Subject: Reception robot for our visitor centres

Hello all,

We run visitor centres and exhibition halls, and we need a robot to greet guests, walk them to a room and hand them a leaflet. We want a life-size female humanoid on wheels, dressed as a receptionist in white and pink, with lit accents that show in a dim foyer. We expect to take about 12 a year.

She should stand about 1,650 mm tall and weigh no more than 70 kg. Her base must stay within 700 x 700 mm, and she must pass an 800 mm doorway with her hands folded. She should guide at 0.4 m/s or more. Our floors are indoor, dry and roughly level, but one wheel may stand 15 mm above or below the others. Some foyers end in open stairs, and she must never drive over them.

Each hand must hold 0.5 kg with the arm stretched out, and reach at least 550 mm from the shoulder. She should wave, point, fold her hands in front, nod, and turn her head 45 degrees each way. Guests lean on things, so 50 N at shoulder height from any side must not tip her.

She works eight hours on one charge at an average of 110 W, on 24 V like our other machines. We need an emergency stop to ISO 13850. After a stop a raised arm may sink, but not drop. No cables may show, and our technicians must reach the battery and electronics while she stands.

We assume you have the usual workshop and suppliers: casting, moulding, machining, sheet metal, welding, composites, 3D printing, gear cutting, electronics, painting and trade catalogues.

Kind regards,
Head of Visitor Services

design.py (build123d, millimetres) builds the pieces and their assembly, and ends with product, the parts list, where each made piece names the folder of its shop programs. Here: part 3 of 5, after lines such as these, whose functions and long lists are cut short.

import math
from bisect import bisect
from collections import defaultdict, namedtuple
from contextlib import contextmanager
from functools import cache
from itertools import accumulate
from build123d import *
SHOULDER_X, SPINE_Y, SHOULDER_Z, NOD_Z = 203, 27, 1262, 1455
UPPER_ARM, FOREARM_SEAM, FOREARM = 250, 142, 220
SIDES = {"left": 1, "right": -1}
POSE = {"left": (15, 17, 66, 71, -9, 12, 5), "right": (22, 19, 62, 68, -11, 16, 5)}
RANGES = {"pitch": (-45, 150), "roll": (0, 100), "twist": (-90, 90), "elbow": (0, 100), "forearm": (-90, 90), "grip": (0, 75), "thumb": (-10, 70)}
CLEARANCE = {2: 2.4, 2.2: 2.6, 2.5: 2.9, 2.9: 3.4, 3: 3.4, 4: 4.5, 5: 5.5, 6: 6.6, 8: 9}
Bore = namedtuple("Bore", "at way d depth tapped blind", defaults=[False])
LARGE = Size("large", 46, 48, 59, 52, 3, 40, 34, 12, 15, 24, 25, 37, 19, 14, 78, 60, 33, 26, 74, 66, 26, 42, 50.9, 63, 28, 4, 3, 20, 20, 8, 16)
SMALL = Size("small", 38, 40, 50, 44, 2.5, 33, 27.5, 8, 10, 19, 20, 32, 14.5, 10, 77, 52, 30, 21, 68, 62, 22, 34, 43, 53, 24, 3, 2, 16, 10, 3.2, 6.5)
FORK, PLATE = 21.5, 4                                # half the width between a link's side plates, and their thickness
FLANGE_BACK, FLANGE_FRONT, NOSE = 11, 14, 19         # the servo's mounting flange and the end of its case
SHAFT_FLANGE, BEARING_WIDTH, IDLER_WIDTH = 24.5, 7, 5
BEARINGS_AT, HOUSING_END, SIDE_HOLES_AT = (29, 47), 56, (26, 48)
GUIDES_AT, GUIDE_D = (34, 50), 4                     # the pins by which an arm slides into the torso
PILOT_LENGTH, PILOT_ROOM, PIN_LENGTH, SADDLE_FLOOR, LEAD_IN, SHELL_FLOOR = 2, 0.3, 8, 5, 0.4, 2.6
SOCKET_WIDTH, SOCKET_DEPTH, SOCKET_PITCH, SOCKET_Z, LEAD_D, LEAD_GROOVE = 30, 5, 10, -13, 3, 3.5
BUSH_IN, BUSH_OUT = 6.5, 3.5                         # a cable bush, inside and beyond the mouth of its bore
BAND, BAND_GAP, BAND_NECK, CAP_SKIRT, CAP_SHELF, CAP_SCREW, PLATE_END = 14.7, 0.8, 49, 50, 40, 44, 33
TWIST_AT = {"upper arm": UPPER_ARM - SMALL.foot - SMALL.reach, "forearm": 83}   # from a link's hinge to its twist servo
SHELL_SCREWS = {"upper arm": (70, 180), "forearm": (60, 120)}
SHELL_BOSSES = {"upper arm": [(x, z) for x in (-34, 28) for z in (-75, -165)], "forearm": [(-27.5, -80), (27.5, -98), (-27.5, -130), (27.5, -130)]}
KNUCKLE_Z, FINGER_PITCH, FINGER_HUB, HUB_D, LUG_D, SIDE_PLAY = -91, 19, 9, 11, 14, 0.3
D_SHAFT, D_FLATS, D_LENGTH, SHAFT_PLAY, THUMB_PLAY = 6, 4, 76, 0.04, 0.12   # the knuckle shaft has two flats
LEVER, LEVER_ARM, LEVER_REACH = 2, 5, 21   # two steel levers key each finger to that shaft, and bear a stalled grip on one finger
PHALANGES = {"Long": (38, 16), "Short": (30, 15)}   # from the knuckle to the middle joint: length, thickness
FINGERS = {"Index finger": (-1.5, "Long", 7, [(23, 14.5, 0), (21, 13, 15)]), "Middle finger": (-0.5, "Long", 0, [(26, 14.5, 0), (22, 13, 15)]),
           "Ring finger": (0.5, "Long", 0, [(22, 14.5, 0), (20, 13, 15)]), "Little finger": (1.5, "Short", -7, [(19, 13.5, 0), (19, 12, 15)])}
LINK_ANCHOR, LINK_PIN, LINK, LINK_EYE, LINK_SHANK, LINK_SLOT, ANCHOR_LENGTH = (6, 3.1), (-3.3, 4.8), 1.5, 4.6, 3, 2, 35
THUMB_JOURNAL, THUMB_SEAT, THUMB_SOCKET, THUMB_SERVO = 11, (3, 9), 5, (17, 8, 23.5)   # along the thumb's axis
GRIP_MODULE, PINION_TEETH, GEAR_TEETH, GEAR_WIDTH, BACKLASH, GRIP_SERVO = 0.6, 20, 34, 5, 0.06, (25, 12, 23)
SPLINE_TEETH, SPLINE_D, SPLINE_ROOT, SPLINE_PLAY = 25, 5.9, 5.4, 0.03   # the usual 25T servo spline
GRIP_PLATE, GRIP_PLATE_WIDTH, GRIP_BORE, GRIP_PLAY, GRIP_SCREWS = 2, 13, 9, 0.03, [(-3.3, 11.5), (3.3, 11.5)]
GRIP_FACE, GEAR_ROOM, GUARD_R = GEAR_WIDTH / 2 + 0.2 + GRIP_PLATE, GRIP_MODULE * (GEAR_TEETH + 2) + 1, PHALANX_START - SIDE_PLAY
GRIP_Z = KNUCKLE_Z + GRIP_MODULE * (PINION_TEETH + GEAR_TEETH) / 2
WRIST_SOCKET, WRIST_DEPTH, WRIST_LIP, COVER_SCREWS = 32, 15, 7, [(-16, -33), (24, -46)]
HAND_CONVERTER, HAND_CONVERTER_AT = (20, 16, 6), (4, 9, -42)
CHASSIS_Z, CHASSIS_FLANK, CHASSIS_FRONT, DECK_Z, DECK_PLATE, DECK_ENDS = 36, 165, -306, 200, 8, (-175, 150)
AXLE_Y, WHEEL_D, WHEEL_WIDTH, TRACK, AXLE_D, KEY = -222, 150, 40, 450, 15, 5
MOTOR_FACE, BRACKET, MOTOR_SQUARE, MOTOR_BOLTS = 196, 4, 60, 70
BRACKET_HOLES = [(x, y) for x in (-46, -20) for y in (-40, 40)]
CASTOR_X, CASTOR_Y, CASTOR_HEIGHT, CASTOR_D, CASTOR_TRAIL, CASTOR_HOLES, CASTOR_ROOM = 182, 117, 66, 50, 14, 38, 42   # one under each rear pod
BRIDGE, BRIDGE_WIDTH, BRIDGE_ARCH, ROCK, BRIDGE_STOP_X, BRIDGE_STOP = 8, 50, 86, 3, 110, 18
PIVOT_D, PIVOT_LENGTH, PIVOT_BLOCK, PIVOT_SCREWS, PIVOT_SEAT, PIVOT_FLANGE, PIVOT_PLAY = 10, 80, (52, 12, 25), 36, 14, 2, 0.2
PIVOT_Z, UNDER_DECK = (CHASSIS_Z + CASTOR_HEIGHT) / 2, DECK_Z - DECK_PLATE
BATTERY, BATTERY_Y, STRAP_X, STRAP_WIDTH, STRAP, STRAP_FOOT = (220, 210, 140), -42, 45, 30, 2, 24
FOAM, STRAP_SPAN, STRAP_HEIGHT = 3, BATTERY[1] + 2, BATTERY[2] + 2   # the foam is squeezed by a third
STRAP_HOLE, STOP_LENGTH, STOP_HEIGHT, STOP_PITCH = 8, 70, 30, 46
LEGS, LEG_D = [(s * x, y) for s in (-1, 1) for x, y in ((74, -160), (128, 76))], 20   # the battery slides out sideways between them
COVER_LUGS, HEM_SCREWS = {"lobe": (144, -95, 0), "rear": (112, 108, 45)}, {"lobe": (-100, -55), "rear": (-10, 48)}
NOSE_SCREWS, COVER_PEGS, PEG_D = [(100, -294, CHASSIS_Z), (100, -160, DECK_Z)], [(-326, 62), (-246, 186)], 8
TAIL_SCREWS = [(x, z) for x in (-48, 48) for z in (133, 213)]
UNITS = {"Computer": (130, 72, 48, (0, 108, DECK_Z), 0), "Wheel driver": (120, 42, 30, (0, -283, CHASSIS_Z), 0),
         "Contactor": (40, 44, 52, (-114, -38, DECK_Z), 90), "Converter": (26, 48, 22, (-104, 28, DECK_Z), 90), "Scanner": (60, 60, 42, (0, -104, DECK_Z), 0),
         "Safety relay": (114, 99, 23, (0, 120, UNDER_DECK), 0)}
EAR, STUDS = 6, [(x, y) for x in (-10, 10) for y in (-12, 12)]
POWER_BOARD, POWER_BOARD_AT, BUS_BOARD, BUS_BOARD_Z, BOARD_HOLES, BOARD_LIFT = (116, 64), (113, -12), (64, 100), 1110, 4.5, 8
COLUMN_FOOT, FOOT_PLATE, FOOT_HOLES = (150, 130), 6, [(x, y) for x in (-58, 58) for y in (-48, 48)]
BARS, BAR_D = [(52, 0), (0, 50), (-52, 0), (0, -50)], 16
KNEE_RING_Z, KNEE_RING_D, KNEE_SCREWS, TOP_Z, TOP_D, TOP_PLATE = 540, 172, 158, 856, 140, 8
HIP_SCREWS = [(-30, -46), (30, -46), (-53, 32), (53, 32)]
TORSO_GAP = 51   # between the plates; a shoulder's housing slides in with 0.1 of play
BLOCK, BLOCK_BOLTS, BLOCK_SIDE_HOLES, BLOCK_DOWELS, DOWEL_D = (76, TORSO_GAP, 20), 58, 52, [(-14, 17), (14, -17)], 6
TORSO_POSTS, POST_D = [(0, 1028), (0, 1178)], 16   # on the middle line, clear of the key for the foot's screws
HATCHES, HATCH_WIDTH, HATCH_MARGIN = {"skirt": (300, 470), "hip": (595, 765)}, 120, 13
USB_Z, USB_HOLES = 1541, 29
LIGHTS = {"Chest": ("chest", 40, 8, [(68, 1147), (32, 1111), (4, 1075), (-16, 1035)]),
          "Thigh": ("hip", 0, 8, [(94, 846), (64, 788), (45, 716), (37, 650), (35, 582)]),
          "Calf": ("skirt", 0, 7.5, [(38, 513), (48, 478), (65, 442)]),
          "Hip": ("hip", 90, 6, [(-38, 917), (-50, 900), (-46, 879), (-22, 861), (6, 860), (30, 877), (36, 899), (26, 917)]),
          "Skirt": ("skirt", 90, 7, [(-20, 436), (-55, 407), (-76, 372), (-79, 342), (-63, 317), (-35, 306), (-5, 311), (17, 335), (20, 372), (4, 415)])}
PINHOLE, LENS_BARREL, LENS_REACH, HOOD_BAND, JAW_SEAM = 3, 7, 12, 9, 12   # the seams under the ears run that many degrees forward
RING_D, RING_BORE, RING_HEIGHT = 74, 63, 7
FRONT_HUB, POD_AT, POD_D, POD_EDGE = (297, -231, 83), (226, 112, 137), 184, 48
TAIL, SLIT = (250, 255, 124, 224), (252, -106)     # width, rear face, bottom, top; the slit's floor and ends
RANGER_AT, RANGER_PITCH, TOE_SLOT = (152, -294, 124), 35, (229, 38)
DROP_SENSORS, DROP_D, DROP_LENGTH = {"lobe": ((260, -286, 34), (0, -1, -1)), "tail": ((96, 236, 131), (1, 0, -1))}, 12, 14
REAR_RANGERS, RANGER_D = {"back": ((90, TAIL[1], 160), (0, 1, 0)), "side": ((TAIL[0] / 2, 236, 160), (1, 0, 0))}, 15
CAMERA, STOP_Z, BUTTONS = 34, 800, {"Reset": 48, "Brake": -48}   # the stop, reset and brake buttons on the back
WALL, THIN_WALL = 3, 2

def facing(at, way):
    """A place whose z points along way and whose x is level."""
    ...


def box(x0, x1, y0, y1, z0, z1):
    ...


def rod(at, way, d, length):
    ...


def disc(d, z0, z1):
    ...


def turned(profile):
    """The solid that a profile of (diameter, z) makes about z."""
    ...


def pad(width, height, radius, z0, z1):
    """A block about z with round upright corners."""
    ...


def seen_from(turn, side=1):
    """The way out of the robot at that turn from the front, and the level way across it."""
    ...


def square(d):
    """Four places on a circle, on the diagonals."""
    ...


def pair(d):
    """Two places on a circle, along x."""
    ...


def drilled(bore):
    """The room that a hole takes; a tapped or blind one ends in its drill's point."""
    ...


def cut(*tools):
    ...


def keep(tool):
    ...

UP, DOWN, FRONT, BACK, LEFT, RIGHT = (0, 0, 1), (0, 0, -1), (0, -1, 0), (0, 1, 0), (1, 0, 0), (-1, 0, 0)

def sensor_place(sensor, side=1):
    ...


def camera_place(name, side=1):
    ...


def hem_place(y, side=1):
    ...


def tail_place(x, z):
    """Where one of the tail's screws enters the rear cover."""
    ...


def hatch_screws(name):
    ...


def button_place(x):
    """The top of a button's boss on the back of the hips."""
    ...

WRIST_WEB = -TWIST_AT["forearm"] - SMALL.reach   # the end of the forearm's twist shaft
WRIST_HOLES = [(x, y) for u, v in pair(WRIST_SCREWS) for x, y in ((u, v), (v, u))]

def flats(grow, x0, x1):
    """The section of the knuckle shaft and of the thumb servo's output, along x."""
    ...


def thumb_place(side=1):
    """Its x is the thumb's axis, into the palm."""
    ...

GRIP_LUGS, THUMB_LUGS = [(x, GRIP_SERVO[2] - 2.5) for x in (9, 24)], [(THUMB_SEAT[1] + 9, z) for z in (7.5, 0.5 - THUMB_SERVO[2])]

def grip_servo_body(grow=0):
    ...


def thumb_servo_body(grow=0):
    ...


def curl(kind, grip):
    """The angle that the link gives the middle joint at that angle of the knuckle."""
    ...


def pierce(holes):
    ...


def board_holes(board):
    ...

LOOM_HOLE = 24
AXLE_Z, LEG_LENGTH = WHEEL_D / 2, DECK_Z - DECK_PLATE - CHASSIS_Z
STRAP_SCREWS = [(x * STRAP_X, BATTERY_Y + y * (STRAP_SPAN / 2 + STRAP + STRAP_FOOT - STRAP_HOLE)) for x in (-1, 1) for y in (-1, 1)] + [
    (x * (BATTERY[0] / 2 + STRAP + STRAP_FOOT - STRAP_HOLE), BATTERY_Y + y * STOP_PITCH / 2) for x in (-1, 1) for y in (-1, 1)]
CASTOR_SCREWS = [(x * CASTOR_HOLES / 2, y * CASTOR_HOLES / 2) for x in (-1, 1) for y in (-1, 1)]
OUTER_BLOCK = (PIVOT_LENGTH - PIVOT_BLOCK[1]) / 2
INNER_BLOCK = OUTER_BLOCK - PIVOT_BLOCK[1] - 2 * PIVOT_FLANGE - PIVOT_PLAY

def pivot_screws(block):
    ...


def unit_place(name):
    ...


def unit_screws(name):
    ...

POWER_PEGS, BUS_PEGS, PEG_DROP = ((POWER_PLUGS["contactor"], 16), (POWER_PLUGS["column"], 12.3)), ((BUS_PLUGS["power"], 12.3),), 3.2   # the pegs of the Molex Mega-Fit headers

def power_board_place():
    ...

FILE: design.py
DECK_LEG, TORSO_POST = (LEG_D, LEG_LENGTH, 8), (POST_D, TORSO_GAP, 5)   # diameter, length, thread


def post_holes(length, thread):
    return [Bore((0, 0, 0), UP, thread, 2 * thread, True), Bore((0, 0, length), DOWN, thread, 2 * thread, True)]


@cache
def make_post(d, length, thread):
    with BuildPart() as part:
        Cylinder(d / 2, length, align=(Align.CENTER, Align.CENTER, Align.MIN))
        cut(*map(drilled, post_holes(length, thread)))
    return part.part


@cache
def make_castor_bridge():
    with BuildPart() as part:
        with BuildSketch():
            with Locations((0, CASTOR_Y)):
                RectangleRounded(2 * CASTOR_X + BRIDGE_WIDTH, BRIDGE_WIDTH, 5)
            pierce([*((x, y, CLEARANCE[6]) for x, y in pivot_screws(INNER_BLOCK)), *((s * CASTOR_X + x, CASTOR_Y + y, 5) for s in (-1, 1) for x, y in CASTOR_SCREWS)])
        extrude(amount=BRIDGE)
    return part.part


def pivot_holes():
    """The bush's seat, and the screws' holes."""
    width = PIVOT_BLOCK[1]
    return [Bore((0, width / 2, PIVOT_Z - CHASSIS_Z), FRONT, PIVOT_SEAT, width, False), *(Bore((x, y, 0), UP, 6, 14, True) for x, y in pair(PIVOT_SCREWS))]


@cache
def make_pivot_block():
    with BuildPart() as part:
        Box(*PIVOT_BLOCK, align=(Align.CENTER, Align.CENTER, Align.MIN))
        cut(*map(drilled, pivot_holes()))
        chamfer([e for e in part.edges().filter_by(GeomType.CIRCLE).group_by(Axis.Y)[-1] if e.is_closed], LEAD_IN)
    return part.part


BRACKET_WIDTH, BRACKET_FOOT, BRACKET_HEIGHT, MOTOR_PILOT = 100, 58, 74, 32


def bracket_holes():
    return [Bore((BRACKET, y, AXLE_Z - CHASSIS_Z + z), RIGHT, CLEARANCE[5], BRACKET, False) for y, z in square(MOTOR_BOLTS)]


@cache
def make_motor_bracket():
    with BuildPart() as part:
        with BuildSketch(Plane.XZ) as section:
            Polygon((-BRACKET_FOOT, 0), (BRACKET, 0), (BRACKET, BRACKET_HEIGHT), (0, BRACKET_HEIGHT), (0, BRACKET), (-BRACKET_FOOT, BRACKET), align=None)
            for corner, radius in (((BRACKET, 0), 2 * BRACKET), ((0, BRACKET), BRACKET)):
                fillet(section.vertices().sort_by_distance(corner)[0], radius)
        extrude(amount=BRACKET_WIDTH / 2, both=True)
        cut(rod((0, 0, AXLE_Z - CHASSIS_Z), LEFT, MOTOR_PILOT + 0.4, BRACKET), *map(drilled, bracket_holes()), *(rod((x, y, 0), UP, CLEARANCE[6], BRACKET) for x,
            y in BRACKET_HOLES))
    return part.part


@cache
def make_battery_strap():
    inside, top, toe = STRAP_SPAN / 2, STRAP_HEIGHT, STRAP_SPAN / 2 + STRAP + STRAP_FOOT
    half = [(inside, top), (inside, 0), (toe, 0), (toe, STRAP), (inside + STRAP, STRAP), (inside + STRAP, top + STRAP)]
    with BuildPart() as part:
        with BuildSketch(Plane.YZ) as section:
            Polygon(*half, *[(-y, z) for y, z in half[::-1]], align=None)
            for (y, z), radius in zip((half[0], half[1], half[4], half[5]), (STRAP, 2 * STRAP, STRAP, 2 * STRAP)):
                fillet([section.vertices().sort_by_distance((s * y, z))[0] for s in (-1, 1)], radius)
        extrude(amount=STRAP_WIDTH / 2, both=True)
        cut(*(rod((0, s * (toe - STRAP_HOLE), 0), UP, CLEARANCE[5], STRAP) for s in (-1, 1)))
    return part.part


@cache
def make_battery_stop():
    toe = STRAP + STRAP_FOOT
    with BuildPart() as part:
        with BuildSketch(Plane.XZ) as section:
            Polygon((0, 0), (toe, 0), (toe, STRAP), (STRAP, STRAP), (STRAP, STOP_HEIGHT), (0, STOP_HEIGHT), align=None)
            for corner, radius in (((0, 0), 2 * STRAP), ((STRAP, STRAP), STRAP)):
                fillet(section.vertices().sort_by_distance(corner)[0], radius)
        extrude(amount=STOP_LENGTH / 2, both=True)
        cut(*(rod((toe - STRAP_HOLE, s * STOP_PITCH / 2, 0), UP, CLEARANCE[5], STRAP) for s in (-1, 1)))
    return part.part


@cache
def make_board(size, pegs):
    with BuildPart() as part:
        with BuildSketch():
            Rectangle(*size)
            pierce([*((x, y, 3.2) for x, y in board_holes(size)), *((x + side * span / 2, y - PEG_DROP, 3) for (x, y), span in pegs for side in (-1, 1))])
        extrude(amount=1.6)
    return part.part


def spline_outline(grow):
    """The corners of the grip servo's spline, from root to crest and back."""
    turns = [(math.pi * k / SPLINE_TEETH, ((SPLINE_D if k % 2 else SPLINE_ROOT) + grow) / 2) for k in range(2 * SPLINE_TEETH)]
    return [(r * math.cos(a), r * math.sin(a)) for a, r in turns]


def spline(grow, z0, z1):
    return Solid.extrude(Face(Wire.make_polygon([(x, y, z0) for x, y in spline_outline(grow)])), (0, 0, z1 - z0))


GEAR_HUB, HUB_EDGE = (GRIP_BORE - GRIP_PLAY, GEAR_WIDTH / 2 + GRIP_FACE), 0.3   # its diameter, where it ends, and its chamfer


@cache
def make_grip_gear(teeth):
    pitch = GRIP_MODULE * teeth / 2
    base, tip, root = pitch * math.cos(math.radians(20)), pitch + GRIP_MODULE, pitch - 1.25 * GRIP_MODULE
    involute = lambda r: math.tan(a := math.acos(min(base / r, 1))) - a
    flank = [(r, (math.pi * GRIP_MODULE / 2 - BACKLASH) / (2 * pitch) + involute(pitch) - involute(r)) for r in (root, pitch, tip)]
    at = lambda r, a: Vector(r * math.cos(a), r * math.sin(a))
    edges = []
    for k in range(teeth):
        mid = 2 * math.pi * k / teeth
        up, down = ([at(r, mid + s * a) for r, a in flank] for s in (-1, 1))
        edges += [Edge.make_three_point_arc(*up), Edge.make_line(up[2], down[2]), Edge.make_three_point_arc(*down[::-1]),
                  Edge.make_line(down[0], at(root, mid + 2 * math.pi / teeth - flank[0][1]))]
    with BuildPart() as part:
        extrude(Face(Wire(edges)), GEAR_WIDTH, dir=UP)
        if teeth == GEAR_TEETH:
            d, end = GEAR_HUB
            add(turned([(0, 0), (d, 0), (d, end - HUB_EDGE), (d - 2 * HUB_EDGE, end), (0, end)]))
            cut(Rot(0, -90, 0) * flats(0, -1, end + 1))
        else:
            cut(spline(SPLINE_PLAY, -1, GEAR_WIDTH + 1))
    return part.part


# ================================================================ bought parts
@cache
def solid_of(*profile):
    with BuildPart() as part:
        add(turned(profile))
    return part.part


def make_ring(outside, bore, length):
    return solid_of((bore, 0), (outside, 0), (outside, length), (bore, length))


def make_pin(d, length, bore=0):
    """A dowel or a spring pin, with its lead-ins."""
    return solid_of((bore, 0), (0.8 * d, 0), (d, 0.1 * d), (d, length - 0.1 * d), (0.8 * d, length), (bore, length))


def make_spring_pin(d, length):
    return make_pin(d + 0.04, length, 0.6 * d)


def make_knurled_pin(d, length, knurl):
    return solid_of((0, 0), (0.8 * d, 0), (d, 0.1 * d), (d, length - knurl), (d + 0.04, length - knurl + 0.3), (d + 0.04, length - 0.1 * d), (0.8 * d, length), (0, length))


def make_cable_bush(size):
    """It is slit, and goes round the lead once the plugs have passed the bores. The slit is shut when it sits"""
    return solid_of((size.bore - 2, -BUSH_IN), (size.bore + 0.2, -BUSH_IN), (size.bore + 0.2, BUSH_OUT), (size.bore - 2, BUSH_OUT))


def make_pivot_bush():
    bore, seat, length = PIVOT_D + 0.02, PIVOT_SEAT + 0.03, PIVOT_BLOCK[1]
    return solid_of((bore, -length), (seat - 1, -length), (seat, 0.5 - length), (seat, 0), (PIVOT_SEAT + 4, 0), (PIVOT_SEAT + 4, PIVOT_FLANGE), (bore, PIVOT_FLANGE))


@cache
def make_pivot_pin():
    """A shoulder screw to ISO 7379."""
    d, end = PIVOT_D - 0.03, -PIVOT_LENGTH
    with BuildPart() as part:
        add(turned([(0, end - 13), (6.5, end - 13), (8, end - 12), (8, end), (d - 0.8, end), (d, end + 0.4), (d, 0), (16, 0), (16, 6), (14, 7), (0, 7)]))
        with BuildSketch(Plane.XY.offset(7)):
            RegularPolygon(2.5, 6, major_radius=False)
        extrude(amount=-4, mode=Mode.SUBTRACT)
    return part.part


@cache
def make_lock_nut():
    with BuildPart() as part:
        with BuildSketch():
            RegularPolygon(6.5, 6, major_radius=False)
        extrude(amount=6.8)
        keep(turned([(0, 0), (13, 0), (15.2, 0.8), (15.2, 6), (13, 6.8), (0, 6.8)]))
        add(turned([(0, 6.8), (12.2, 6.8), (12.2, 8.3), (10.4, 9.2), (0, 9.2)]))
        cut(disc(8, 0, 10))
    return part.part


def make_loom_grommet():
    length = BLOCK[2] + TOP_PLATE
    return solid_of((LOOM_HOLE - 4, -length), (LOOM_HOLE + 0.2, -length), (LOOM_HOLE + 0.2, 0), (LOOM_HOLE + 6, 0), (LOOM_HOLE + 6, 2), (LOOM_HOLE - 4, 2))


@cache
def make_usb_hub():
    with BuildPart() as part:
        add([pad(USB_HOLES + 7, 18, 2, 0, 1.6), box(-11, 11, -8, 8, 1.6, 6)])
        cut(*(rod((x, y, 0), UP, CLEARANCE[2.2], 2) for x, y in pair(USB_HOLES)))
    return part.part


def make_bearing_ring(bore, outside, width, inner):
    race = bore + 0.32 * (outside - bore)
    return make_ring(race, bore, width) if inner else make_ring(outside, race + 0.4, width)


@cache
def make_screw(kind, d, length):
    shank = [(0, -length), (0.76 * d, -length), (d, 0.12 * d - length), (d, 0)]
    if kind == "Cap":
        wide = {2: 3.8, 2.5: 4.5, 3: 5.5, 4: 7, 5: 8.5, 6: 10, 8: 13}[d]
        head, high = [(wide, 0), (wide, 0.9 * d), (0.9 * wide, d)], d
    elif kind == "Button":
        wide, high = {2.5: 4.7, 3: 5.7, 4: 7.6, 5: 9.5, 6: 10.5, 8: 14}[d], 0.55 * d
        head = [(wide, 0), (wide, 0.15 * high), (0.9 * wide, 0.4 * high), (0.75 * d, high)]
    else:
        shank, high = [(0, -length), (0.2 * d, -length), (d, 0.8 * d - length), (d, 0)], 0.83 * d
        head = [(1.9 * d, 0), (1.9 * d, 0.58 * high), (1.25 * d, high)]
    with BuildPart() as part:
        add(turned([*shank, *head, (0, high)]))
        with BuildSketch(Plane.XY.offset(high)):
            RegularPolygon((0.4 if kind == "Cap" else 0.3) * d, 6, major_radius=False)
        extrude(amount=-0.55 * high, mode=Mode.SUBTRACT)
    return part.part


@cache
def make_servo_case(size):
    with BuildPart() as part:
        add(turned([(size.bore, -FORK - IDLER_WIDTH), (size.idler - 0.6, -FORK - IDLER_WIDTH), (size.idler, 0.3 - FORK - IDLER_WIDTH), (size.idler, -FORK),
                    (size.idler + 2.4, -FORK),
                    (size.idler + 2.4, 1 - FORK), (size.body - 2, 1 - FORK), (size.body, 2 - FORK), (size.body, NOSE), (size.horn + 0.2, NOSE),
                    (size.horn + 0.2, FLANGE_FRONT - 0.1), (size.bore, FLANGE_FRONT - 0.1)]))
        with BuildSketch(Plane.XY.offset(FLANGE_BACK)):
            Rectangle(size.square, size.square)
            Circle(size.corner / 2, mode=Mode.INTERSECT)
            pierce([(0, 0, size.body - 1), *((x, y, CLEARANCE[size.screw]) for x, y in square(size.bolts))])
        extrude(amount=FLANGE_FRONT - FLANGE_BACK)
        cut(box(-SOCKET_WIDTH / 2, SOCKET_WIDTH / 2, size.body / 2 - SOCKET_DEPTH, 30, -FORK, SOCKET_Z), box(-2, 2, size.body / 2 - SOCKET_DEPTH, 30, -FORK, -1))
    return part.part


@cache
def make_servo_output(size):
    with BuildPart() as part:
        add(turned([(size.bore, FLANGE_FRONT), (size.horn, FLANGE_FRONT), (size.horn, FORK), (size.spigot + 2 * LEAD_IN, FORK), (size.spigot, FORK - LEAD_IN),
                    (size.spigot, FORK - PILOT_LENGTH - 0.5), (size.bore, FORK - PILOT_LENGTH - 0.5)]))
        cut(*(rod((x, y, FORK), DOWN, size.screw, 6) for x, y in square(size.horn_bolts)))
    return part.part


@cache
def make_gear_motor():
    with BuildPart() as part:
        add([pad(MOTOR_SQUARE, MOTOR_SQUARE, 4, -55, 0), disc(MOTOR_SQUARE - 2, -130, -55), disc(50, -165, -130), disc(MOTOR_PILOT, 0, 3), box(-10, 10, 20, 36, -120, -95)])
        cut(disc(20.2, -15.1, 3), *(rod((x, y, 0), DOWN, 5, 12) for x, y in square(MOTOR_BOLTS)))
    return part.part


HUB = (TRACK / 2 - WHEEL_WIDTH / 2 - MOTOR_FACE, 44)   # the wheel's hub, along the motor's shaft


@cache
def make_motor_shaft():
    with BuildPart() as part:
        add([disc(20, -15, HUB[0]), disc(AXLE_D, HUB[0], HUB[1] - 0.5)])
        cut(box(-KEY / 2 + 0.01, KEY / 2 - 0.01, AXLE_D / 2 - 3, AXLE_D, HUB[0] + 4, HUB[0] + 29), disc(5, HUB[1] - 14, HUB[1]))  # keyway P9
    return part.part


@cache
def make_key():
    with BuildPart() as part:
        add(box(-KEY / 2, KEY / 2, AXLE_D / 2 - 3, AXLE_D / 2 + 2, HUB[0] + 4, HUB[0] + 29))
    return part.part

@cache
def make_wheel():
    a, b = HUB[0], HUB[0] + WHEEL_WIDTH
    with BuildPart() as part:
        add(turned([(AXLE_D + 0.04, a), (36, a), (36, a + 14), (112, a + 14), (112, a), (WHEEL_D - 10, a), (WHEEL_D, a + 5), (WHEEL_D, b - 5), (WHEEL_D - 10, b),
                    (112, b), (112, b - 14), (36, b - 14),
                    (36, HUB[1]), (AXLE_D + 0.04, HUB[1])]))
        cut(box(-KEY / 2 - 0.02, KEY / 2 + 0.02, 0, AXLE_D / 2 + 2.3, 0, 60))
    return part.part


@cache
def make_castor_plate():
    with BuildPart() as part:
        add([pad(50, 50, 4, CASTOR_HEIGHT - 2.5, CASTOR_HEIGHT), disc(32, CASTOR_HEIGHT - 7, CASTOR_HEIGHT - 2.5)])
        cut(disc(10.1, 0, CASTOR_HEIGHT - 1), *(rod((x, y, 0), UP, CLEARANCE[5], 80) for x, y in CASTOR_SCREWS))
    return part.part


@cache
def make_castor_fork():
    crown, axle = CASTOR_HEIGHT - 7.1, CASTOR_D / 2
    with BuildPart() as part:
        add([disc(36, crown - 4, crown), disc(10, crown, CASTOR_HEIGHT - 1.1), rod((-13, CASTOR_TRAIL, axle), LEFT, 6, 26)])
        with BuildSketch(Plane.YZ.offset(10.5), Plane.YZ.offset(-13)):
            Polygon((-12, crown - 3), (CASTOR_TRAIL - 6, axle - 6), (CASTOR_TRAIL + 6, axle - 6), (CASTOR_TRAIL + 6, axle + 8), (12, crown - 3), align=None)
        extrude(amount=2.5)
    return part.part


def make_castor_wheel():
    return solid_of((6.1, -10.3), (CASTOR_D - 6, -10.3), (CASTOR_D, -7), (CASTOR_D, 7), (CASTOR_D - 6, 10.3), (6.1, 10.3))


@cache
def make_battery():
    with BuildPart() as part:
        Box(*BATTERY, align=(Align.CENTER, Align.CENTER, Align.MIN))
        fillet(part.edges().filter_by(Axis.X), 4)
        add(box(BATTERY[0] / 2, BATTERY[0] / 2 + 10, -12, 12, 100, 112))   # its plug
    return part.part


@cache
def make_unit(name):
    length, width, height = UNITS[name][:3]
    with BuildPart() as part:
        add([pad(length, width, 3, 0, height), pad(length + 4 * EAR, 14, 3, 0, 3)])
        cut(*(rod((s * (length / 2 + EAR), 0, 0), UP, CLEARANCE[4], 3) for s in (-1, 1)))
        if name == "Scanner":
            add(disc(54, height, height + 32))
        elif name == "Contactor":
            add([rod((x, y, height), UP, 6, 8) for x, y in STUDS])
        elif name != "Safety relay":
            cut(*(box(x - 1.5, x + 1.5, -width, width, height - 5, height) for x in range(8 - length // 2, length // 2 - 6, 8)))
    return part.part


@cache
def make_camera():
    with BuildPart() as part:
        add([box(-CAMERA / 2, CAMERA / 2, -CAMERA / 2, CAMERA / 2, -8, 0), turned([(0, 0), (14, 0), (14, 1), (11, 1), (10, 0.4), (5, 1.4), (0, 1.6)])])
    return part.part


@cache
def make_head_camera():
    nose = PINHOLE - 0.2
    with BuildPart() as part:
        add([box(-7, 7, -7, 7, -6, 0), turned([(0, 0), (LENS_BARREL, 0), (LENS_BARREL, LENS_REACH - 5), (nose, LENS_REACH - 3), (nose, LENS_REACH), (0, LENS_REACH)])])
    return part.part


@cache
def make_ranger():
    with BuildPart() as part:
        add([box(-26, 26, -9, 9, -4, 0), *(rod((s * RANGER_PITCH / 2, 0, 0), UP, RANGER_D, WALL) for s in (-1, 1))])
    return part.part


@cache
def make_rear_ranger():
    with BuildPart() as part:
        add([box(-9, 9, -9, 9, -WALL - 4, -WALL), disc(RANGER_D, -WALL, 0)])
    return part.part


@cache
def make_block(length, width, height):
    with BuildPart() as part:
        Box(length, width, height, align=(Align.CENTER, Align.CENTER, Align.MAX))
    return part.part


@cache
def make_rocker():
    with BuildPart() as part:
        add([box(-9.5, 9.5, -6.35, 6.35, -11, 0), box(-10.5, 10.5, -7.5, 7.5, 0, 2), box(-3.9, 3.9, -2.4, 2.4, -17.1, -11)])
        with BuildSketch(Plane.XZ):
            Polygon((-8.3, 2), (8.3, 2), (8.3, 5.1), (-8.3, 3), align=None)
        extrude(amount=5, both=True)
    return part.part


def make_push_button():
    return solid_of((0, -26), (14, -26), (14, -14), (16, -14), (16, 0), (19, 0), (18, 2), (13, 2), (13, 1.5), (0, 1.5))


@cache
def make_grip_servo():
    with BuildPart() as part:
        add([grip_servo_body(), box(GRIP_LUGS[0][0] - 3, GRIP_LUGS[1][0] + 3, -2, 2, 0, GRIP_LUGS[0][1] + 3), rod((GRIP_FACE, 0, 0), RIGHT, GRIP_BORE - GRIP_PLAY, GRIP_PLATE - 0.2)])
        cut(rod((0, 0, 0), LEFT, 7.1, 10.1), *(rod((x, -5, z), BACK, CLEARANCE[2.2], 10) for x, z in GRIP_LUGS), *(rod((GRIP_FACE, y, z), LEFT, 2, 5) for y, z in GRIP_SCREWS))
    return part.part


@cache
def make_grip_output():
    """It lies as its pinion does. The spline ends 0.2 inside, so that the screw clamps the pinion to the shoulder."""
    with BuildPart() as part:
        add([spline(0, 0.2, GEAR_WIDTH), disc(7, GEAR_WIDTH, GEAR_WIDTH / 2 + 10)])
        cut(disc(3, 0, 7))
    return part.part


@cache
def make_thumb_servo():
    (x, top), (_, foot) = THUMB_LUGS
    with BuildPart() as part:
        add([thumb_servo_body(), box(x - 3, x + 3, -1, 1, foot - 3, top + 3)])
        cut(rod((0, 0, 0), LEFT, D_SHAFT + 0.1, THUMB_SOCKET + 9.1), *(rod((x, -5, z), BACK, CLEARANCE[2.2], 10) for x, z in THUMB_LUGS))
    return part.part


@cache
def make_thumb_output():
    with BuildPart() as part:
        add([flats(0, THUMB_SOCKET, THUMB_SOCKET + 5), rod((THUMB_SOCKET + 5, 0, 0), LEFT, D_SHAFT, 4)])
        cut(rod((THUMB_SOCKET, 0, 0), LEFT, 2.5, 6))
    return part.part


@cache
def make_knuckle_shaft():
    half = D_LENGTH / 2
    with BuildPart() as part:
        add(flats(-SHAFT_PLAY, -half, half))
        chamfer(part.edges().group_by(Axis.X)[0] + part.edges().group_by(Axis.X)[-1], LEAD_IN)
    return part.part


# ================================================================ where each copy goes, and in what order
places, bodies, joins, joints, stops, drives, couples, loops, tools, order = defaultdict(list), defaultdict(list, base=[]), [], [], [], [], [], [], [], []
benches, frames = [[]], {}


def toward(place, way=UP):
    return [round(v, 6) for v in (place * Pos(way)).position - place.position]


def point(place, at=(0, 0, 0)):
    return [round(v, 4) for v in (place * Pos(at)).position]


def copy(piece, place, body="base"):
    places[piece].append(place)
    bodies[body].append(name := f"{piece}-{len(places[piece])}")
    return name


def fit(names, way=None, travel=60):
    """A step of the order. way is where the copies come from, or a list of moves from their place outward."""
    path = way and not isinstance(way[0], (int, float))
    benches[-1].append({"put": names, **({"path": [list(move) for move in way]} if path else {"from": list(way), "travel": travel} if way else {})})


def put(piece, place, body="base", way=None, travel=60, **joined):
    """One copy, its step, and its joins: glue=..., press=..., weld=..."""
    fit([name := copy(piece, place, body)], way, travel)
    joins.extend([name, other, kind] for kind, others in joined.items() for other in ([others] if isinstance(others, str) else others))
    return name


def screws(kind, d, length, spots, body="base", travel=None):
    """Screws that go in side by side; each place is the face under a head. Threads in metal get medium thread-locker."""
    names = [copy(f"{kind} screw {'M' * (kind != 'Tapping')}{d}x{length}", place, body) for place in spots]
    fit(names, toward(spots[0]), travel or length + 4)
    return names


@contextmanager
def bench(name, way=None, travel=60):
    """What is built aside, and then goes in as one."""
    benches.append([])
    yield
    order.append({"group": name, "steps": benches.pop()})
    fit(["@" + name], way, travel)


def hinge(name, on, moves, place, way, limits=None, pose=0):
    joints.append({"name": name, "type": "hinge", "on": on, "moves": moves, "at": point(place), "axis": toward(place, way),
                   **({"range": [v - pose for v in limits]} if limits else {})})


def drive(name, servo, size, speed):
    """No more than the motor's power gives at that speed, through a reducer of 70%."""
    rated = min(size.rated, round(0.7 * size.watts / math.radians(speed), 1))
    drives.append({"joint": name, "by": servo, "rated": rated, "peak": size.peak, "speed": speed, "brake": False})


OVER = Rot(180, 0, 0)


def bearing(number, place, inner_body, outer_body, way, travel, seat):
    inner, outer = copy(f"Bearing {number} inner ring", place, inner_body), copy(f"Bearing {number} outer ring", place, outer_body)
    fit([inner, outer], way, travel)
    joins.append([outer, seat, "press"])
    return inner


def twist_unit(name, size, still, turning, on, moves, speed, side=1):
    """A servo that turns a hollow shaft in two bearings, with its socket on that side. The shaft centres the housing, within its pilot's play, before that is screwed tight."""
    title, number = size.name.title(), 6805 if size is LARGE else 6804
    fit(servo := [copy(f"{title} servo case", still * Rot(0, 0, -90 * side), on), copy(f"{title} servo output", turning, moves)])
    shaft = put(f"{title} twist shaft", turning, moves, toward(still))
    screws("Cap", size.screw, 8, [turning * Pos(x, y, SHAFT_FLANGE) for x, y in square(size.horn_bolts)], moves, 70)
    with bench(f"{name} housing", toward(still), 80):
        housing = put(f"{title} twist housing", still, on)
        bearing(number, still * Pos(0, 0, BEARINGS_AT[1]), moves, on, toward(still, DOWN), 50, housing)
        put(f"{title} bearing spacer", still * Pos(0, 0, BEARINGS_AT[0] + BEARING_WIDTH), on, toward(still, DOWN), 50)
        bearing(number, still * Pos(0, 0, BEARINGS_AT[0]), moves, on, toward(still, DOWN), 50, housing)
    screws("Cap", size.screw, 8, [still * Pos(x, y, FLANGE_BACK) * OVER for x, y in square(size.bolts)], on, 50)
    for x, y in pair(size.shaft_bolts):
        put(f"{title} drive pin", turning * Pos(x, y, size.reach - PIN_LENGTH / 2), moves, toward(still), 10, press=shaft)
    put(f"{title} cable bush", turning * Pos(0, 0, size.reach + PILOT_LENGTH), moves, toward(still), 15, press=shaft)
    put(f"{title} cable bush", still * Pos(0, 0, -FORK - IDLER_WIDTH) * OVER, on, toward(still, DOWN), 15, press=servo[0])
    drive(name, servo, size, speed)
    frames[name] = still * Rot(0, 0, -90 * side)
    return housing


def shaft_under(saddle, size):
    return saddle * Pos(0, size.foot + size.reach, 0) * Rot(90, 0, 0)


def knuckle(name, size, saddle, link, on, moves, speed, band=True):
    """A servo on a saddle at the end of a twist shaft. The lead from the shaft is laid into the saddle's groove, and plugged in behind it once the servo is in."""
    title = size.name.title()
    put(f"{title} saddle", saddle, on, toward(saddle, FRONT))
    screws("Cap", size.screw, 10, [saddle * Pos(x, size.foot - SADDLE_FLOOR, z) * Rot(90, 0, 0) for x, z in square(size.shaft_bolts)], on, 75)
    if band:
        put(f"{title} joint band", saddle, on, toward(saddle, DOWN))
        screws("Button", size.screw, 8, [saddle * Pos(x, y, -FLANGE_BACK - 2) * OVER for x, y in square(size.bolts)[2:]], on)
    fit(servo := [copy(f"{title} servo case", saddle, on), copy(f"{title} servo output", link, moves)], toward(saddle), 70)
    screws("Cap", size.screw, 8, [saddle * Pos(x, y, FLANGE_FRONT) for x, y in square(size.bolts)], on, 20)
    drive(name, servo, size, speed)
    frames[name], frames[name + " link"] = saddle, link
    return servo[0]


def idler(name, size, piece, link, case, on, moves):
    with bench(f"{name} idler", toward(link, DOWN), 40):
        plate = put(piece, link * Pos(0, 0, -FORK - PLATE), moves)
        ring = bearing(6802 if size is LARGE else 6800, link * Pos(0, 0, -FORK - IDLER_WIDTH), on, moves, toward(link), 15, plate)   # pressed flush
    joins.append([ring, case, "press"])


def horn_screws(size, link, moves):
    screws("Button", size.screw, 8, [link * Pos(x, y, FORK + PLATE) for x, y in square(size.horn_bolts)], moves)


def arm_link(hand, name, size, frame, case, joint, twist, turning, on, moves, beyond):
    """Two side plates from a hinge to the next twist unit, with the ball's caps."""
    link, still, title = frames[joint + " link"], frame * Pos(0, 0, -TWIST_AT[name]) * OVER, name.capitalize()
    side_screws = lambda turn: screws("Button", 3, 10, [link * turn * Pos(s * SMALL.side_holes / 2, -TWIST_AT[name] - z, FORK + PLATE) for s in (-1, 1)
        for z in SIDE_HOLES_AT], moves)
    with bench(f"{hand} {name} frame", toward(link), 70):
        twist_unit(twist, SMALL, still, turning, moves, beyond, 120 if size is LARGE else 150, SIDES[hand])
        put(f"{title} horn plate", link * Pos(0, 0, FORK), moves, toward(link), 30)
        side_screws(Location())
    horn_screws(size, link, moves)
    idler(joint, size, f"{title} idler plate", link, case, on, moves)
    side_screws(Rot(0, 180, 0))
    for turn in (Location(), Rot(0, 180, 0)):
        put(f"{size.name.title()} ball cap", link * turn, moves, toward(link * turn), 40)
        screws("Button", 3, 6, [link * turn * Pos(0, -CAP_SCREW, FORK + PLATE + 2)], moves)


def link_covers(hand, name, frame, body):
    title, facing_back = f"{hand.title()} {name}", Rot(-90, 0, 0)
    put(f"{title} back shell", frame, body, toward(frame, BACK), 70)
    screws("Button", 3, 6, [frame * Pos(0, FORK + PLATE + SHELL_FLOOR, -z) * facing_back for z in SHELL_SCREWS[name]], body, 30)
    with bench(f"{hand} {name} front", toward(frame, FRONT), 70):
        shell = put(f"{title} front shell", frame, body)
        put(f"{title} inlay", frame, body, toward(frame, BACK), 60, glue=shell)
    screws("Tapping", 2.2, 9.5, [frame * Pos(SIDES[hand] * x, 2.5, z) * facing_back for x, z in SHELL_BOSSES[name]], body, 45)


def pin_place(place, length, y=0, z=0):
    """A pin along x, about x = 0."""
    return place * Pos(-length / 2, y, z) * Rot(0, 90, 0)


def build_finger(hand, side, name, knuckle_at, grip):
    """Its first phalanx turns with the knuckle shaft, and its link, which is anchored in the palm, curls the rest."""
    row, kind, splay, _ = FINGERS[name]
    tip, rod_body, fingers, root = f"{hand} {name.lower()}", f"{hand} {name.lower()} link", f"{hand} fingers", knuckle_at * Pos(side * row * FINGER_PITCH, 0, 0)
    first = root * Rot(grip, 0, 0)
    middle = first * Pos(0, 0, -PHALANGES[kind][0]) * Rot(curl(kind, grip), 0, 0)
    anchor, crank = root * Pos(0, *LINK_ANCHOR), middle * Pos(0, *LINK_PIN)
    with bench(tip, toward(knuckle_at, DOWN), 30):
        finger = put(f"{hand.title()} {name.lower()}" if splay else name, middle, tip)
        put(f"{kind} finger link", Location(Plane(anchor.position, x_dir=crank.position - anchor.position, z_dir=toward(root, LEFT))) * Pos(0, 0, -LINK / 2), rod_body, toward(middle), 15)
        put("Link pin", pin_place(crank, 6), tip, toward(root, LEFT), 12, press=finger)
        with bench(f"{tip} phalanx", toward(first), 50):   # bonded with epoxy, on a spare knuckle shaft that keeps the levers in line
            phalanx = put(f"{kind} phalanx", first, fingers)
            for x in (-FINGER_HUB / 2, FINGER_HUB / 2 - LEVER):
                put("Finger lever", first * Location(Plane.YZ.offset(x)), fingers, toward(first), 30, glue=phalanx)
        put("Finger pin", pin_place(middle, 14), fingers, toward(root, LEFT), 20, press=phalanx)
    hinge(tip, fingers, tip, middle, LEFT)
    hinge(rod_body, f"{hand} hand", rod_body, anchor, LEFT)
    loops.append({"between": [rod_body, tip], "at": point(crank), "axis": toward(root, LEFT)})


def build_thumb(hand, side, wrist, turn):
    body, thumb, seat = f"{hand} hand", f"{hand} thumb", wrist * thumb_place(side)
    turned_on = seat * Rot(side * turn, 0, 0)
    fit(servo := [copy("Thumb servo case", seat, body), copy("Thumb servo output", turned_on, thumb)], [point(Pos(*toward(seat, (4.6, 0, 0)))), point(Pos(*toward(wrist, (0, -30, 0))))])
    screws("Tapping", 2.2, 6.5, [seat * Pos(x, -side, z) * Rot(90 * side, 0, 0) for x, z in THUMB_LUGS], body, 30)
    put("Thumb", turned_on, thumb, toward(seat, RIGHT), 20)
    screws("Button", 2.5, 8, [turned_on * Pos(THUMB_SOCKET - 3, 0, 0) * Rot(0, -90, 0)], thumb, 30)
    hinge(thumb, body, thumb, seat, (side, 0, 0), RANGES["thumb"], turn)
    drives.append({"joint": thumb, "by": servo, "rated": 0.25, "peak": 0.5, "speed": 200, "brake": False})


def build_hand(hand, side, wrist, grip, thumb):
    """Nothing in its drive is glued or pressed home in the palm: with the cover off, the shaft and rods slide out and a finger can be changed."""
    body, fingers, pinion, knuckle_at = f"{hand} hand", f"{hand} fingers", f"{hand} grip pinion", wrist * Pos(0, 0, KNUCKLE_Z)
    knuckles, axle, across = knuckle_at * Rot(grip, 0, 0), wrist * Pos(0, 0, GRIP_Z), Rot(0, 90, 0) * Pos(0, 0, -GEAR_WIDTH / 2)
    handed, back = Rot(0, 0, 90 - 90 * side), toward(wrist, FRONT)
    servo_place, output = axle * handed, axle * Rot(180 / PINION_TEETH - grip * GEAR_TEETH / PINION_TEETH, 0, 0) * handed * across
    palm = put(f"{hand.title()} palm", wrist, body)
    hinge(f"{hand} grip", body, fingers, knuckles, LEFT, RANGES["grip"], grip)
    joints[-1]["after"] = {"right arm twist": -40}
    build_thumb(hand, side, wrist, thumb)
    put("Hand converter", wrist * Pos(side * HAND_CONVERTER_AT[0], *HAND_CONVERTER_AT[1:]) * Rot(-90, 0, 0), body, back, 35, glue=palm)
    with bench(f"{hand} grip drive", back, 30):   # its teeth and the gear's hub are greased
        out = toward(servo_place, RIGHT)
        fit(servo := [copy("Grip servo case", servo_place, body), copy("Grip servo output", output, pinion)])
        put("Servo plate", knuckle_at * Location(Plane.YZ.offset(side * (GRIP_FACE - GRIP_PLATE / 2) - GRIP_PLATE / 2)), body, out, 12)
        screws("Cap", 2, 6, [servo_place * Pos(GRIP_FACE - GRIP_PLATE, y, z) * Rot(0, -90, 0) for y, z in GRIP_SCREWS], body)
        small = put("Grip pinion", output, pinion, out, 10)
        put("Pinion washer", output * OVER, pinion, out, 10)
        screws("Button", 3, 6, [output * OVER * Pos(0, 0, 0.5)], pinion)
        gear = put("Grip gear", knuckles * handed * across, fingers, out, 12)
    for name in FINGERS:
        build_finger(hand, side, name, knuckle_at, grip)
    put("Knuckle shaft", knuckles, fingers, toward(wrist, (side, 0, 0)), 85)
    for s in (-1, 1):
        put("Anchor rod", pin_place(knuckle_at * Pos(s * (D_LENGTH - ANCHOR_LENGTH) / 2, 0, 0), ANCHOR_LENGTH, *LINK_ANCHOR), body, toward(wrist, (s, 0, 0)), 45)
    screws("Tapping", 2.2, 9.5, [axle * Pos(side * x, -2, z) * Rot(90, 0, 0) for x, z in GRIP_LUGS], body, 25)   # they take only the torque, 36 N at the peak
    hinge(pinion, body, pinion, axle, LEFT)
    couples.append({"follows": pinion, "drive": f"{hand} grip", "ratio": -GEAR_TEETH / PINION_TEETH, "between": [small, gear]})
    # 0.5 kg is held by friction of 0.4 with 6.1 N a side, which asks 0.52 N m of the knuckle shaft.
    drives.append({"joint": f"{hand} grip", "by": servo, "rated": 0.6, "peak": 1.3, "speed": 150, "brake": False})
    tools.append({"on": palm, "at": point(wrist, (0, 25, -80)), "payload_kg": 0.5})


def build_arm(hand, side):
    pitch, roll, twist, bend, turn, grip, thumb = POSE[hand]
    shoulder, upper, elbow, fore, palm = (f"{hand} {part}" for part in ("shoulder", "upper arm", "elbow", "forearm", "hand"))
    a1, a2, a3, a4, a5 = (f"{hand} {axis}" for axis in ("shoulder pitch", "shoulder roll", "arm twist", "elbow bend", "forearm twist"))
    socket, flat = Pos(side * SHOULDER_X, SPINE_Y, SHOULDER_Z), Rot(0, 0, 180) * Rot(90, 0, 0)
    pitched = socket * Rot(-pitch, 0, 0)
    arm = pitched * Rot(0, -side * roll, 0)
    twisted = arm * Pos(0, 0, -UPPER_ARM) * Rot(0, 0, -side * twist)
    forearm = twisted * Rot(-bend, 0, 0) * Rot(0, 0, side * 90)
    turned_in = forearm * Rot(0, 0, -side * turn)
    shoulder_saddle, elbow_saddle, wrist = pitched * flat * Rot(0, 0, -side * 90), twisted * Rot(0, 0, side * 90) * flat, turned_in * Pos(0, 0, -FOREARM)
    for name, on, moves, place, way, key, pose in ((a1, "base", shoulder, socket, RIGHT, "pitch", pitch), (a2, shoulder, upper, pitched, (0, -side, 0), "roll", roll),
                                                   (a3, upper, elbow, arm, (0, 0, -side), "twist", twist), (a4, elbow, fore, twisted, RIGHT, "elbow", bend),
                                                   (a5, fore, palm, forearm * Pos(0, 0, -FOREARM_SEAM), (0, 0, -side), "forearm", turn)):
        hinge(name, on, moves, place, way, RANGES[key], pose)
    hub = twist_unit(a1, LARGE, still := shaft_under(socket * flat * Rot(0, 0, -side * 90), LARGE), shaft_under(shoulder_saddle, LARGE), "base", shoulder, 90, side)
    for way in (BACK, FRONT):
        for z in GUIDES_AT:
            put("Guide pin", still * facing((0, way[1] * (LARGE.block - PIN_LENGTH) / 2, z), way), way=toward(still, way), travel=12, press=hub)
    case = knuckle(a2, LARGE, shoulder_saddle, arm * flat, shoulder, upper, 90)
    arm_link(hand, "upper arm", LARGE, arm, case, a2, a3, shaft_under(elbow_saddle, SMALL), shoulder, upper, elbow)
    case = knuckle(a4, SMALL, elbow_saddle, forearm * flat, elbow, fore, 120)
    arm_link(hand, "forearm", SMALL, forearm, case, a4, a5, turned_in * Pos(0, 0, -TWIST_AT["forearm"]) * OVER, elbow, fore, palm)
    link_covers(hand, "upper arm", arm, upper)
    link_covers(hand, "forearm", forearm, fore)
    with bench(f"{hand} wrist", toward(forearm, DOWN), 40):
        put("Wrist cone", turned_in, palm)
        put("Wrist flange", turned_in * Pos(0, 0, WRIST_WEB - PLATE), palm, toward(forearm), 40)
        screws("Tapping", 2.9, 13, [turned_in * Pos(x, y, WRIST_WEB) for x, y in WRIST_HOLES], palm, 35)
    screws("Cap", 2.5, 8, [turned_in * Pos(x, y, WRIST_WEB - PLATE) * OVER for x, y in square(SMALL.shaft_bolts)], palm, 75)
    with bench(f"{hand} hand", toward(forearm, DOWN), 30):
        build_hand(hand, side, wrist, grip, thumb)
    for a in (-35, 35):
        screws("Tapping", 2.9, 9.5, [wrist * Rot(0, 0, a) * Pos(0, WRIST_SOCKET / 2 + 3, 8) * Rot(-90, 0, 0)], palm, 20)
    put(f"{hand.title()} hand cover", wrist, palm, toward(wrist, FRONT), 30)   # once the forearm's lead is plugged into the converter
    screws("Tapping", 2.2, 9.5, [wrist * Pos(side * x, -1, z) * Rot(-90, 0, 0) for x, z in COVER_SCREWS], palm, 30)
    frames.update({upper: arm, fore: forearm, palm: wrist})


def pivot_block(name, place, body, way):
    with bench(name, way, 40):
        block = put("Pivot block", place, body)
        put("Pivot bush", bush := place * facing(pivot_holes()[0].at, BACK), body, toward(bush), 20, press=block)


def build_castors():
    """The bridge with its two castors, on its pivot and over its stops."""
    bridge, pin = "castor bridge", facing((0, CASTOR_Y - PIVOT_LENGTH / 2, PIVOT_Z), FRONT)
    hinge(bridge, "base", bridge, pin * Pos(0, 0, -PIVOT_LENGTH / 2), DOWN, (-ROCK, ROCK))
    joints[-1]["holds_by"] = "load"   # the floor moves it
    for s in (-1, 1):
        pivot_block(f"outer pivot {s}", Pos(0, CASTOR_Y + s * OUTER_BLOCK, CHASSIS_Z) * Rot(0, 0, 90 + 90 * s), "base", UP)
        put("Bridge spacer", Pos(s * BRIDGE_STOP_X, CASTOR_Y, CHASSIS_Z), way=UP)
    screws("Button", 6, 20, [Pos(x, y, CHASSIS_Z - DECK_PLATE) * OVER for x, y in pivot_screws(OUTER_BLOCK)])
    heads = screws("Cap", 6, 25, [Pos(s * BRIDGE_STOP_X, CASTOR_Y, CHASSIS_Z + BRIDGE_STOP) for s in (-1, 1)])
    with bench("castors", UP, 100):
        beam = put("Castor bridge", Pos(0, 0, CASTOR_HEIGHT), bridge)
        for s in (-1, 1):
            pivot_block(f"inner pivot {s}", Pos(0, CASTOR_Y + s * INNER_BLOCK, CASTOR_HEIGHT) * Rot(0, 180, 90 - 90 * s), bridge, DOWN)
        screws("Button", 6, 20, [Pos(x, y, CASTOR_HEIGHT + BRIDGE) for x, y in pivot_screws(INNER_BLOCK)], bridge)
        for hand, side in SIDES.items():
            place, fork, wheel = Pos(side * CASTOR_X, CASTOR_Y), f"{hand} castor", f"{hand} castor wheel"
            hub = place * Pos(0, CASTOR_TRAIL, CASTOR_D / 2) * Rot(0, 90, 0)
            fit([copy("Castor plate", place, bridge), copy("Castor fork", place, fork), copy("Castor wheel", hub, wheel)], DOWN, 30)
            screws("Button", 5, 10, [place * Pos(x, y, CASTOR_HEIGHT - 2.5) * OVER for x, y in CASTOR_SCREWS], bridge)
            hinge(fork, bridge, fork, place * Pos(0, 0, CASTOR_HEIGHT - 5), UP)
            hinge(wheel, fork, wheel, hub, UP)
    put("Pivot pin", pin, way=FRONT, travel=100)
    put("Pivot washer", end := pin * Pos(0, 0, -PIVOT_LENGTH) * OVER, way=BACK, travel=20)
    put("Pivot nut", end * Pos(0, 0, 1.6), way=BACK, travel=20)
    stops.extend({"joint": bridge, "at": s * ROCK, "between": [beam, head]} for s, head in zip((-1, 1), heads))


def build_chassis():
    put("Chassis", Pos(0, 0, CHASSIS_Z - DECK_PLATE))
    for x, y in LEGS:
        put("Deck leg", Pos(x, y, CHASSIS_Z), way=UP)
    screws("Button", 8, 20, [Pos(x, y, CHASSIS_Z - DECK_PLATE) * OVER for x, y in LEGS])
    for hand, side in SIDES.items():
        axle, foot, wheel = facing((side * MOTOR_FACE, AXLE_Y, AXLE_Z), (side, 0, 0)), Pos(side * MOTOR_FACE, AXLE_Y, CHASSIS_Z) * Rot(0, 0, 90 - 90 * side), f"{hand} wheel"
        with bench(f"{hand} wheel drive", UP, 160):
            fit(motor := [copy("Gear motor", axle), copy("Gear motor shaft", axle, wheel)])
            put("Motor bracket", foot, way=(side, 0, 0), travel=120)
            screws("Button", 5, 12, [axle * Pos(x, y, BRACKET) for x, y in square(MOTOR_BOLTS)])
            put("Wheel key", axle, wheel, UP, 15, press=motor[1])
            put("Wheel", axle, wheel, (side, 0, 0))
            put("Wheel washer", axle * Pos(0, 0, HUB[1]), wheel, (side, 0, 0))
            screws("Button", 5, 12, [axle * Pos(0, 0, HUB[1] + 1.2)], wheel)
        screws("Cap", 6, 12, [foot * Pos(x, y, BRACKET) for x, y in BRACKET_HOLES])
        hinge(wheel, "base", wheel, Pos(side * TRACK / 2, AXLE_Y, AXLE_Z), LEFT)
        drives.append({"joint": wheel, "by": motor, "rated": 7, "peak": 14, "speed": 360, "brake": True})
    build_castors()
    put("Battery", Pos(0, BATTERY_Y, CHASSIS_Z), way=UP, travel=200)   # to change it: tail, left rear cover and left lobe off, straps slackened, left stop out
    for side in (-1, 1):
        with bench(f"strap {side}", UP, 200):
            strap = put("Battery strap", place := Pos(side * STRAP_X, BATTERY_Y, CHASSIS_Z))
            put("Battery pad", place * Pos(0, 0, STRAP_HEIGHT), way=DOWN, travel=150, glue=strap)
        put("Battery stop", Pos(side * BATTERY[0] / 2, BATTERY_Y, CHASSIS_Z) * Rot(0, 0, 90 - 90 * side), way=(side, 0, 0), travel=80)
    screws("Button", 5, 10, [Pos(x, y, CHASSIS_Z + STRAP) for x, y in STRAP_SCREWS], travel=180)
    mount_units(CHASSIS_Z)
    with bench("deck", UP):
        put("Deck", Pos(0, 0, UNDER_DECK))
        mount_units(UNDER_DECK)
    screws("Button", 8, 20, [Pos(x, y, DECK_Z) for x, y in LEGS])
    mount_units(DECK_Z)
    mount_board("Power board", POWER_BOARD, power_board_place())
    with bench("column", UP, 120):   # fillet welds, in a jig
        foot = put("Column foot", Pos(0, 0, DECK_Z))
        bars = [put("Column bar", Pos(x, y, DECK_Z + FOOT_PLATE), way=UP, weld=foot) for x, y in BARS]
        put("Knee ring", Pos(0, 0, KNEE_RING_Z - FOOT_PLATE), way=UP, travel=350, weld=bars)
        top = put("Column top", Pos(0, 0, TOP_Z - TOP_PLATE), way=UP, weld=bars)
        for x, y in BLOCK_DOWELS:
            put("Torso dowel", Pos(x, SPINE_Y + y, TOP_Z - TOP_PLATE), way=UP, travel=20, press=top)
    for x, y in FOOT_HOLES:
        put("Cap screw M8x16", Pos(x, y, DECK_Z + FOOT_PLATE), way=[(0, 0, 120), (3 * x, 0, 0)])


def mount_units(height):
    for name in UNITS:
        if UNITS[name][3][2] == height:
            place = unit_place(name)
            put(name, place, way=toward(place), travel=200)
            screws("Button", 4, 10, [Location(p, place.orientation) * Pos(0, 0, 3) for p in unit_screws(name)])


def mount_board(name, size, place):
    fit([copy("Board spacer", place * Pos(x, y, -BOARD_LIFT)) for x, y in board_holes(size)], toward(place), 30)
    put(name, place, way=toward(place))
    screws("Button", 3, 14, [place * Pos(x, y, 1.6) for x, y in board_holes(size)])
    frames[name] = place


def ring_light(name, place, seat, body="base"):
    with bench(name + " light", toward(place), 30):
        ring = put("Light ring", place, body)
        put("Ring cap", place, body, toward(place), 15, glue=ring)
        put("LED ring", place * Pos(0, 0, -RING_HEIGHT - 1.6), body, toward(place, DOWN), 15, glue=ring)
    joins.append([ring, seat, "glue"])


def strip_lights(name, shell):
    onward = {"Chest": [(-10, 150, 0)], "Thigh": [(-50, 48, 0), (0, 0, -350)], "Calf": [(0, 10, 0), (0, 0, -300)], "Hip": [(-20, 0, 0), (0, 0, 150)],
              "Skirt": [(-10, 0, 0), (0, 0, -200)]}
    for light, (on, turn, _, _) in LIGHTS.items():
        for hand, side in SIDES.items() if on == name else ():
            title, inward = f"{hand.title()} {light.lower()}", point(Pos(seen_from(turn, side)[0] * -14))
            with bench(f"{title} light", [inward, *((side * x, y, z) for x, y, z in onward[light])]):
                diffuser = put(f"{title} diffuser", Location())
                put(f"{title} LED tape", Location(), way=[[5 * v for v in inward]], glue=diffuser)
            joins.append([diffuser, shell, "glue"])


def build_base_cover():
    """It goes on last, and comes off with the robot standing whole."""
    with bench("nose", FRONT, 220):
        nose = put("Nose cover", Location())
        put("Camera", place := camera_place("nose"), way=toward(place), travel=40, glue=nose)
    screws("Button", 5, 14, [Pos(s * x, y, z + 6) for s in (-1, 1) for x, y, z in NOSE_SCREWS])
    for hand, side in SIDES.items():
        with bench(f"{hand} lobe", out := (side, 0, 0), 220):
            lobe = put(f"{hand.title()} lobe cover", Location())
            put("Ranger", facing((side * RANGER_AT[0], RANGER_AT[1] + WALL, RANGER_AT[2]), FRONT), way=BACK, travel=30, glue=lobe)
            put("Toe sensor", facing((side * TOE_SLOT[0], -316, TOE_SLOT[1]), FRONT), way=FRONT, travel=30, glue=lobe)
            put("Drop sensor", place := sensor_place(DROP_SENSORS["lobe"], side), way=toward(place, DOWN), travel=15, glue=lobe)
            ring_light(f"{hand} front hub", facing((side * FRONT_HUB[0], *FRONT_HUB[1:]), out), lobe)
        with bench(f"{hand} flank", out, 240):   # sideways, as its pod goes over the castor
            rear = put(f"{hand.title()} rear cover", Location())
            put("Camera", place := camera_place("flank", side), way=toward(place), travel=40, glue=rear)
            pod = put(f"{hand.title()} pod", Location(), way=out, travel=120, glue=rear)
            ring_light(f"{hand} rear hub", facing((side * (POD_AT[0] + 3), *POD_AT[1:]), out), pod)
        screws("Button", 4, 10, [hem_place(y, side) * Pos(0, 0, 4) for ys in HEM_SCREWS.values() for y in ys], travel=70)
    with bench("tail", BACK, 120):
        tail = put("Tail", Location())
        for side in (-1, 1):
            put("Camera", place := camera_place("tail", side), way=toward(place), travel=40, glue=tail)
            put("Drop sensor", place := sensor_place(DROP_SENSORS["tail"], side), way=toward(place, DOWN), travel=15, glue=tail)
            for ranger in REAR_RANGERS.values():
                put("Rear ranger", place := sensor_place(ranger, side), way=toward(place, DOWN), travel=10, glue=tail)
        put("Main switch", facing((-60, TAIL[1], 175), BACK), way=BACK, travel=30, snap=tail)
        put("Charge socket", place := facing((60, TAIL[1], 175), BACK), way=BACK, travel=30)
        put("Charge socket nut", place * Pos(0, 0, -WALL - 3), way=FRONT, travel=20)
    screws("Tapping", 2.9, 13, [tail_place(x, z) * Pos(0, 0, 4) for x, z in TAIL_SCREWS], travel=90)


def close_hatches():
    for name in HATCHES:
        put(f"{name.title()} hatch", Location(), way=BACK)
        for place in hatch_screws(name):
            screws("Tapping", 2.9, 9.5, [place * Pos(0, 0, SHELL_FLOOR - 5)])


def build_lower_shells():
    with bench("skirt", UP, 650):
        strip_lights("skirt", put("Skirt", Location()))
    screws("Button", 4, 10, [Pos(x, y, KNEE_RING_Z + 4) for x, y in square(KNEE_SCREWS)])
    with bench("hips", UP, 350):
        strip_lights("hip", hips := put("Hip shell", Location()))
        put("Hip rim", Location(), way=UP, travel=120, glue=hips)
        put("Stop button", place := button_place(0), way=toward(place))
        put("Stop button nut", place * Pos(0, 0, -10), way=toward(place, DOWN), travel=40)
        for name, x in BUTTONS.items():
            put(f"{name} button", place := button_place(x), way=toward(place))
            put("Button nut", place * Pos(0, 0, -9), way=[toward(place, (0, 0, -70)), (0, 0, -300)])
    put("Belly", Location(), way=UP, travel=140)
    screws("Button", 5, 14, [Pos(x, y, TOP_Z + 7) for x, y in HIP_SCREWS])


def upright(y, way):
    """The x-z plane at that y as a place whose z points to the front or the back."""
    return Pos(0, y, 0) * Rot(90, 0, 0) * (Rot(0, 180, 0) if way > 0 else Location())
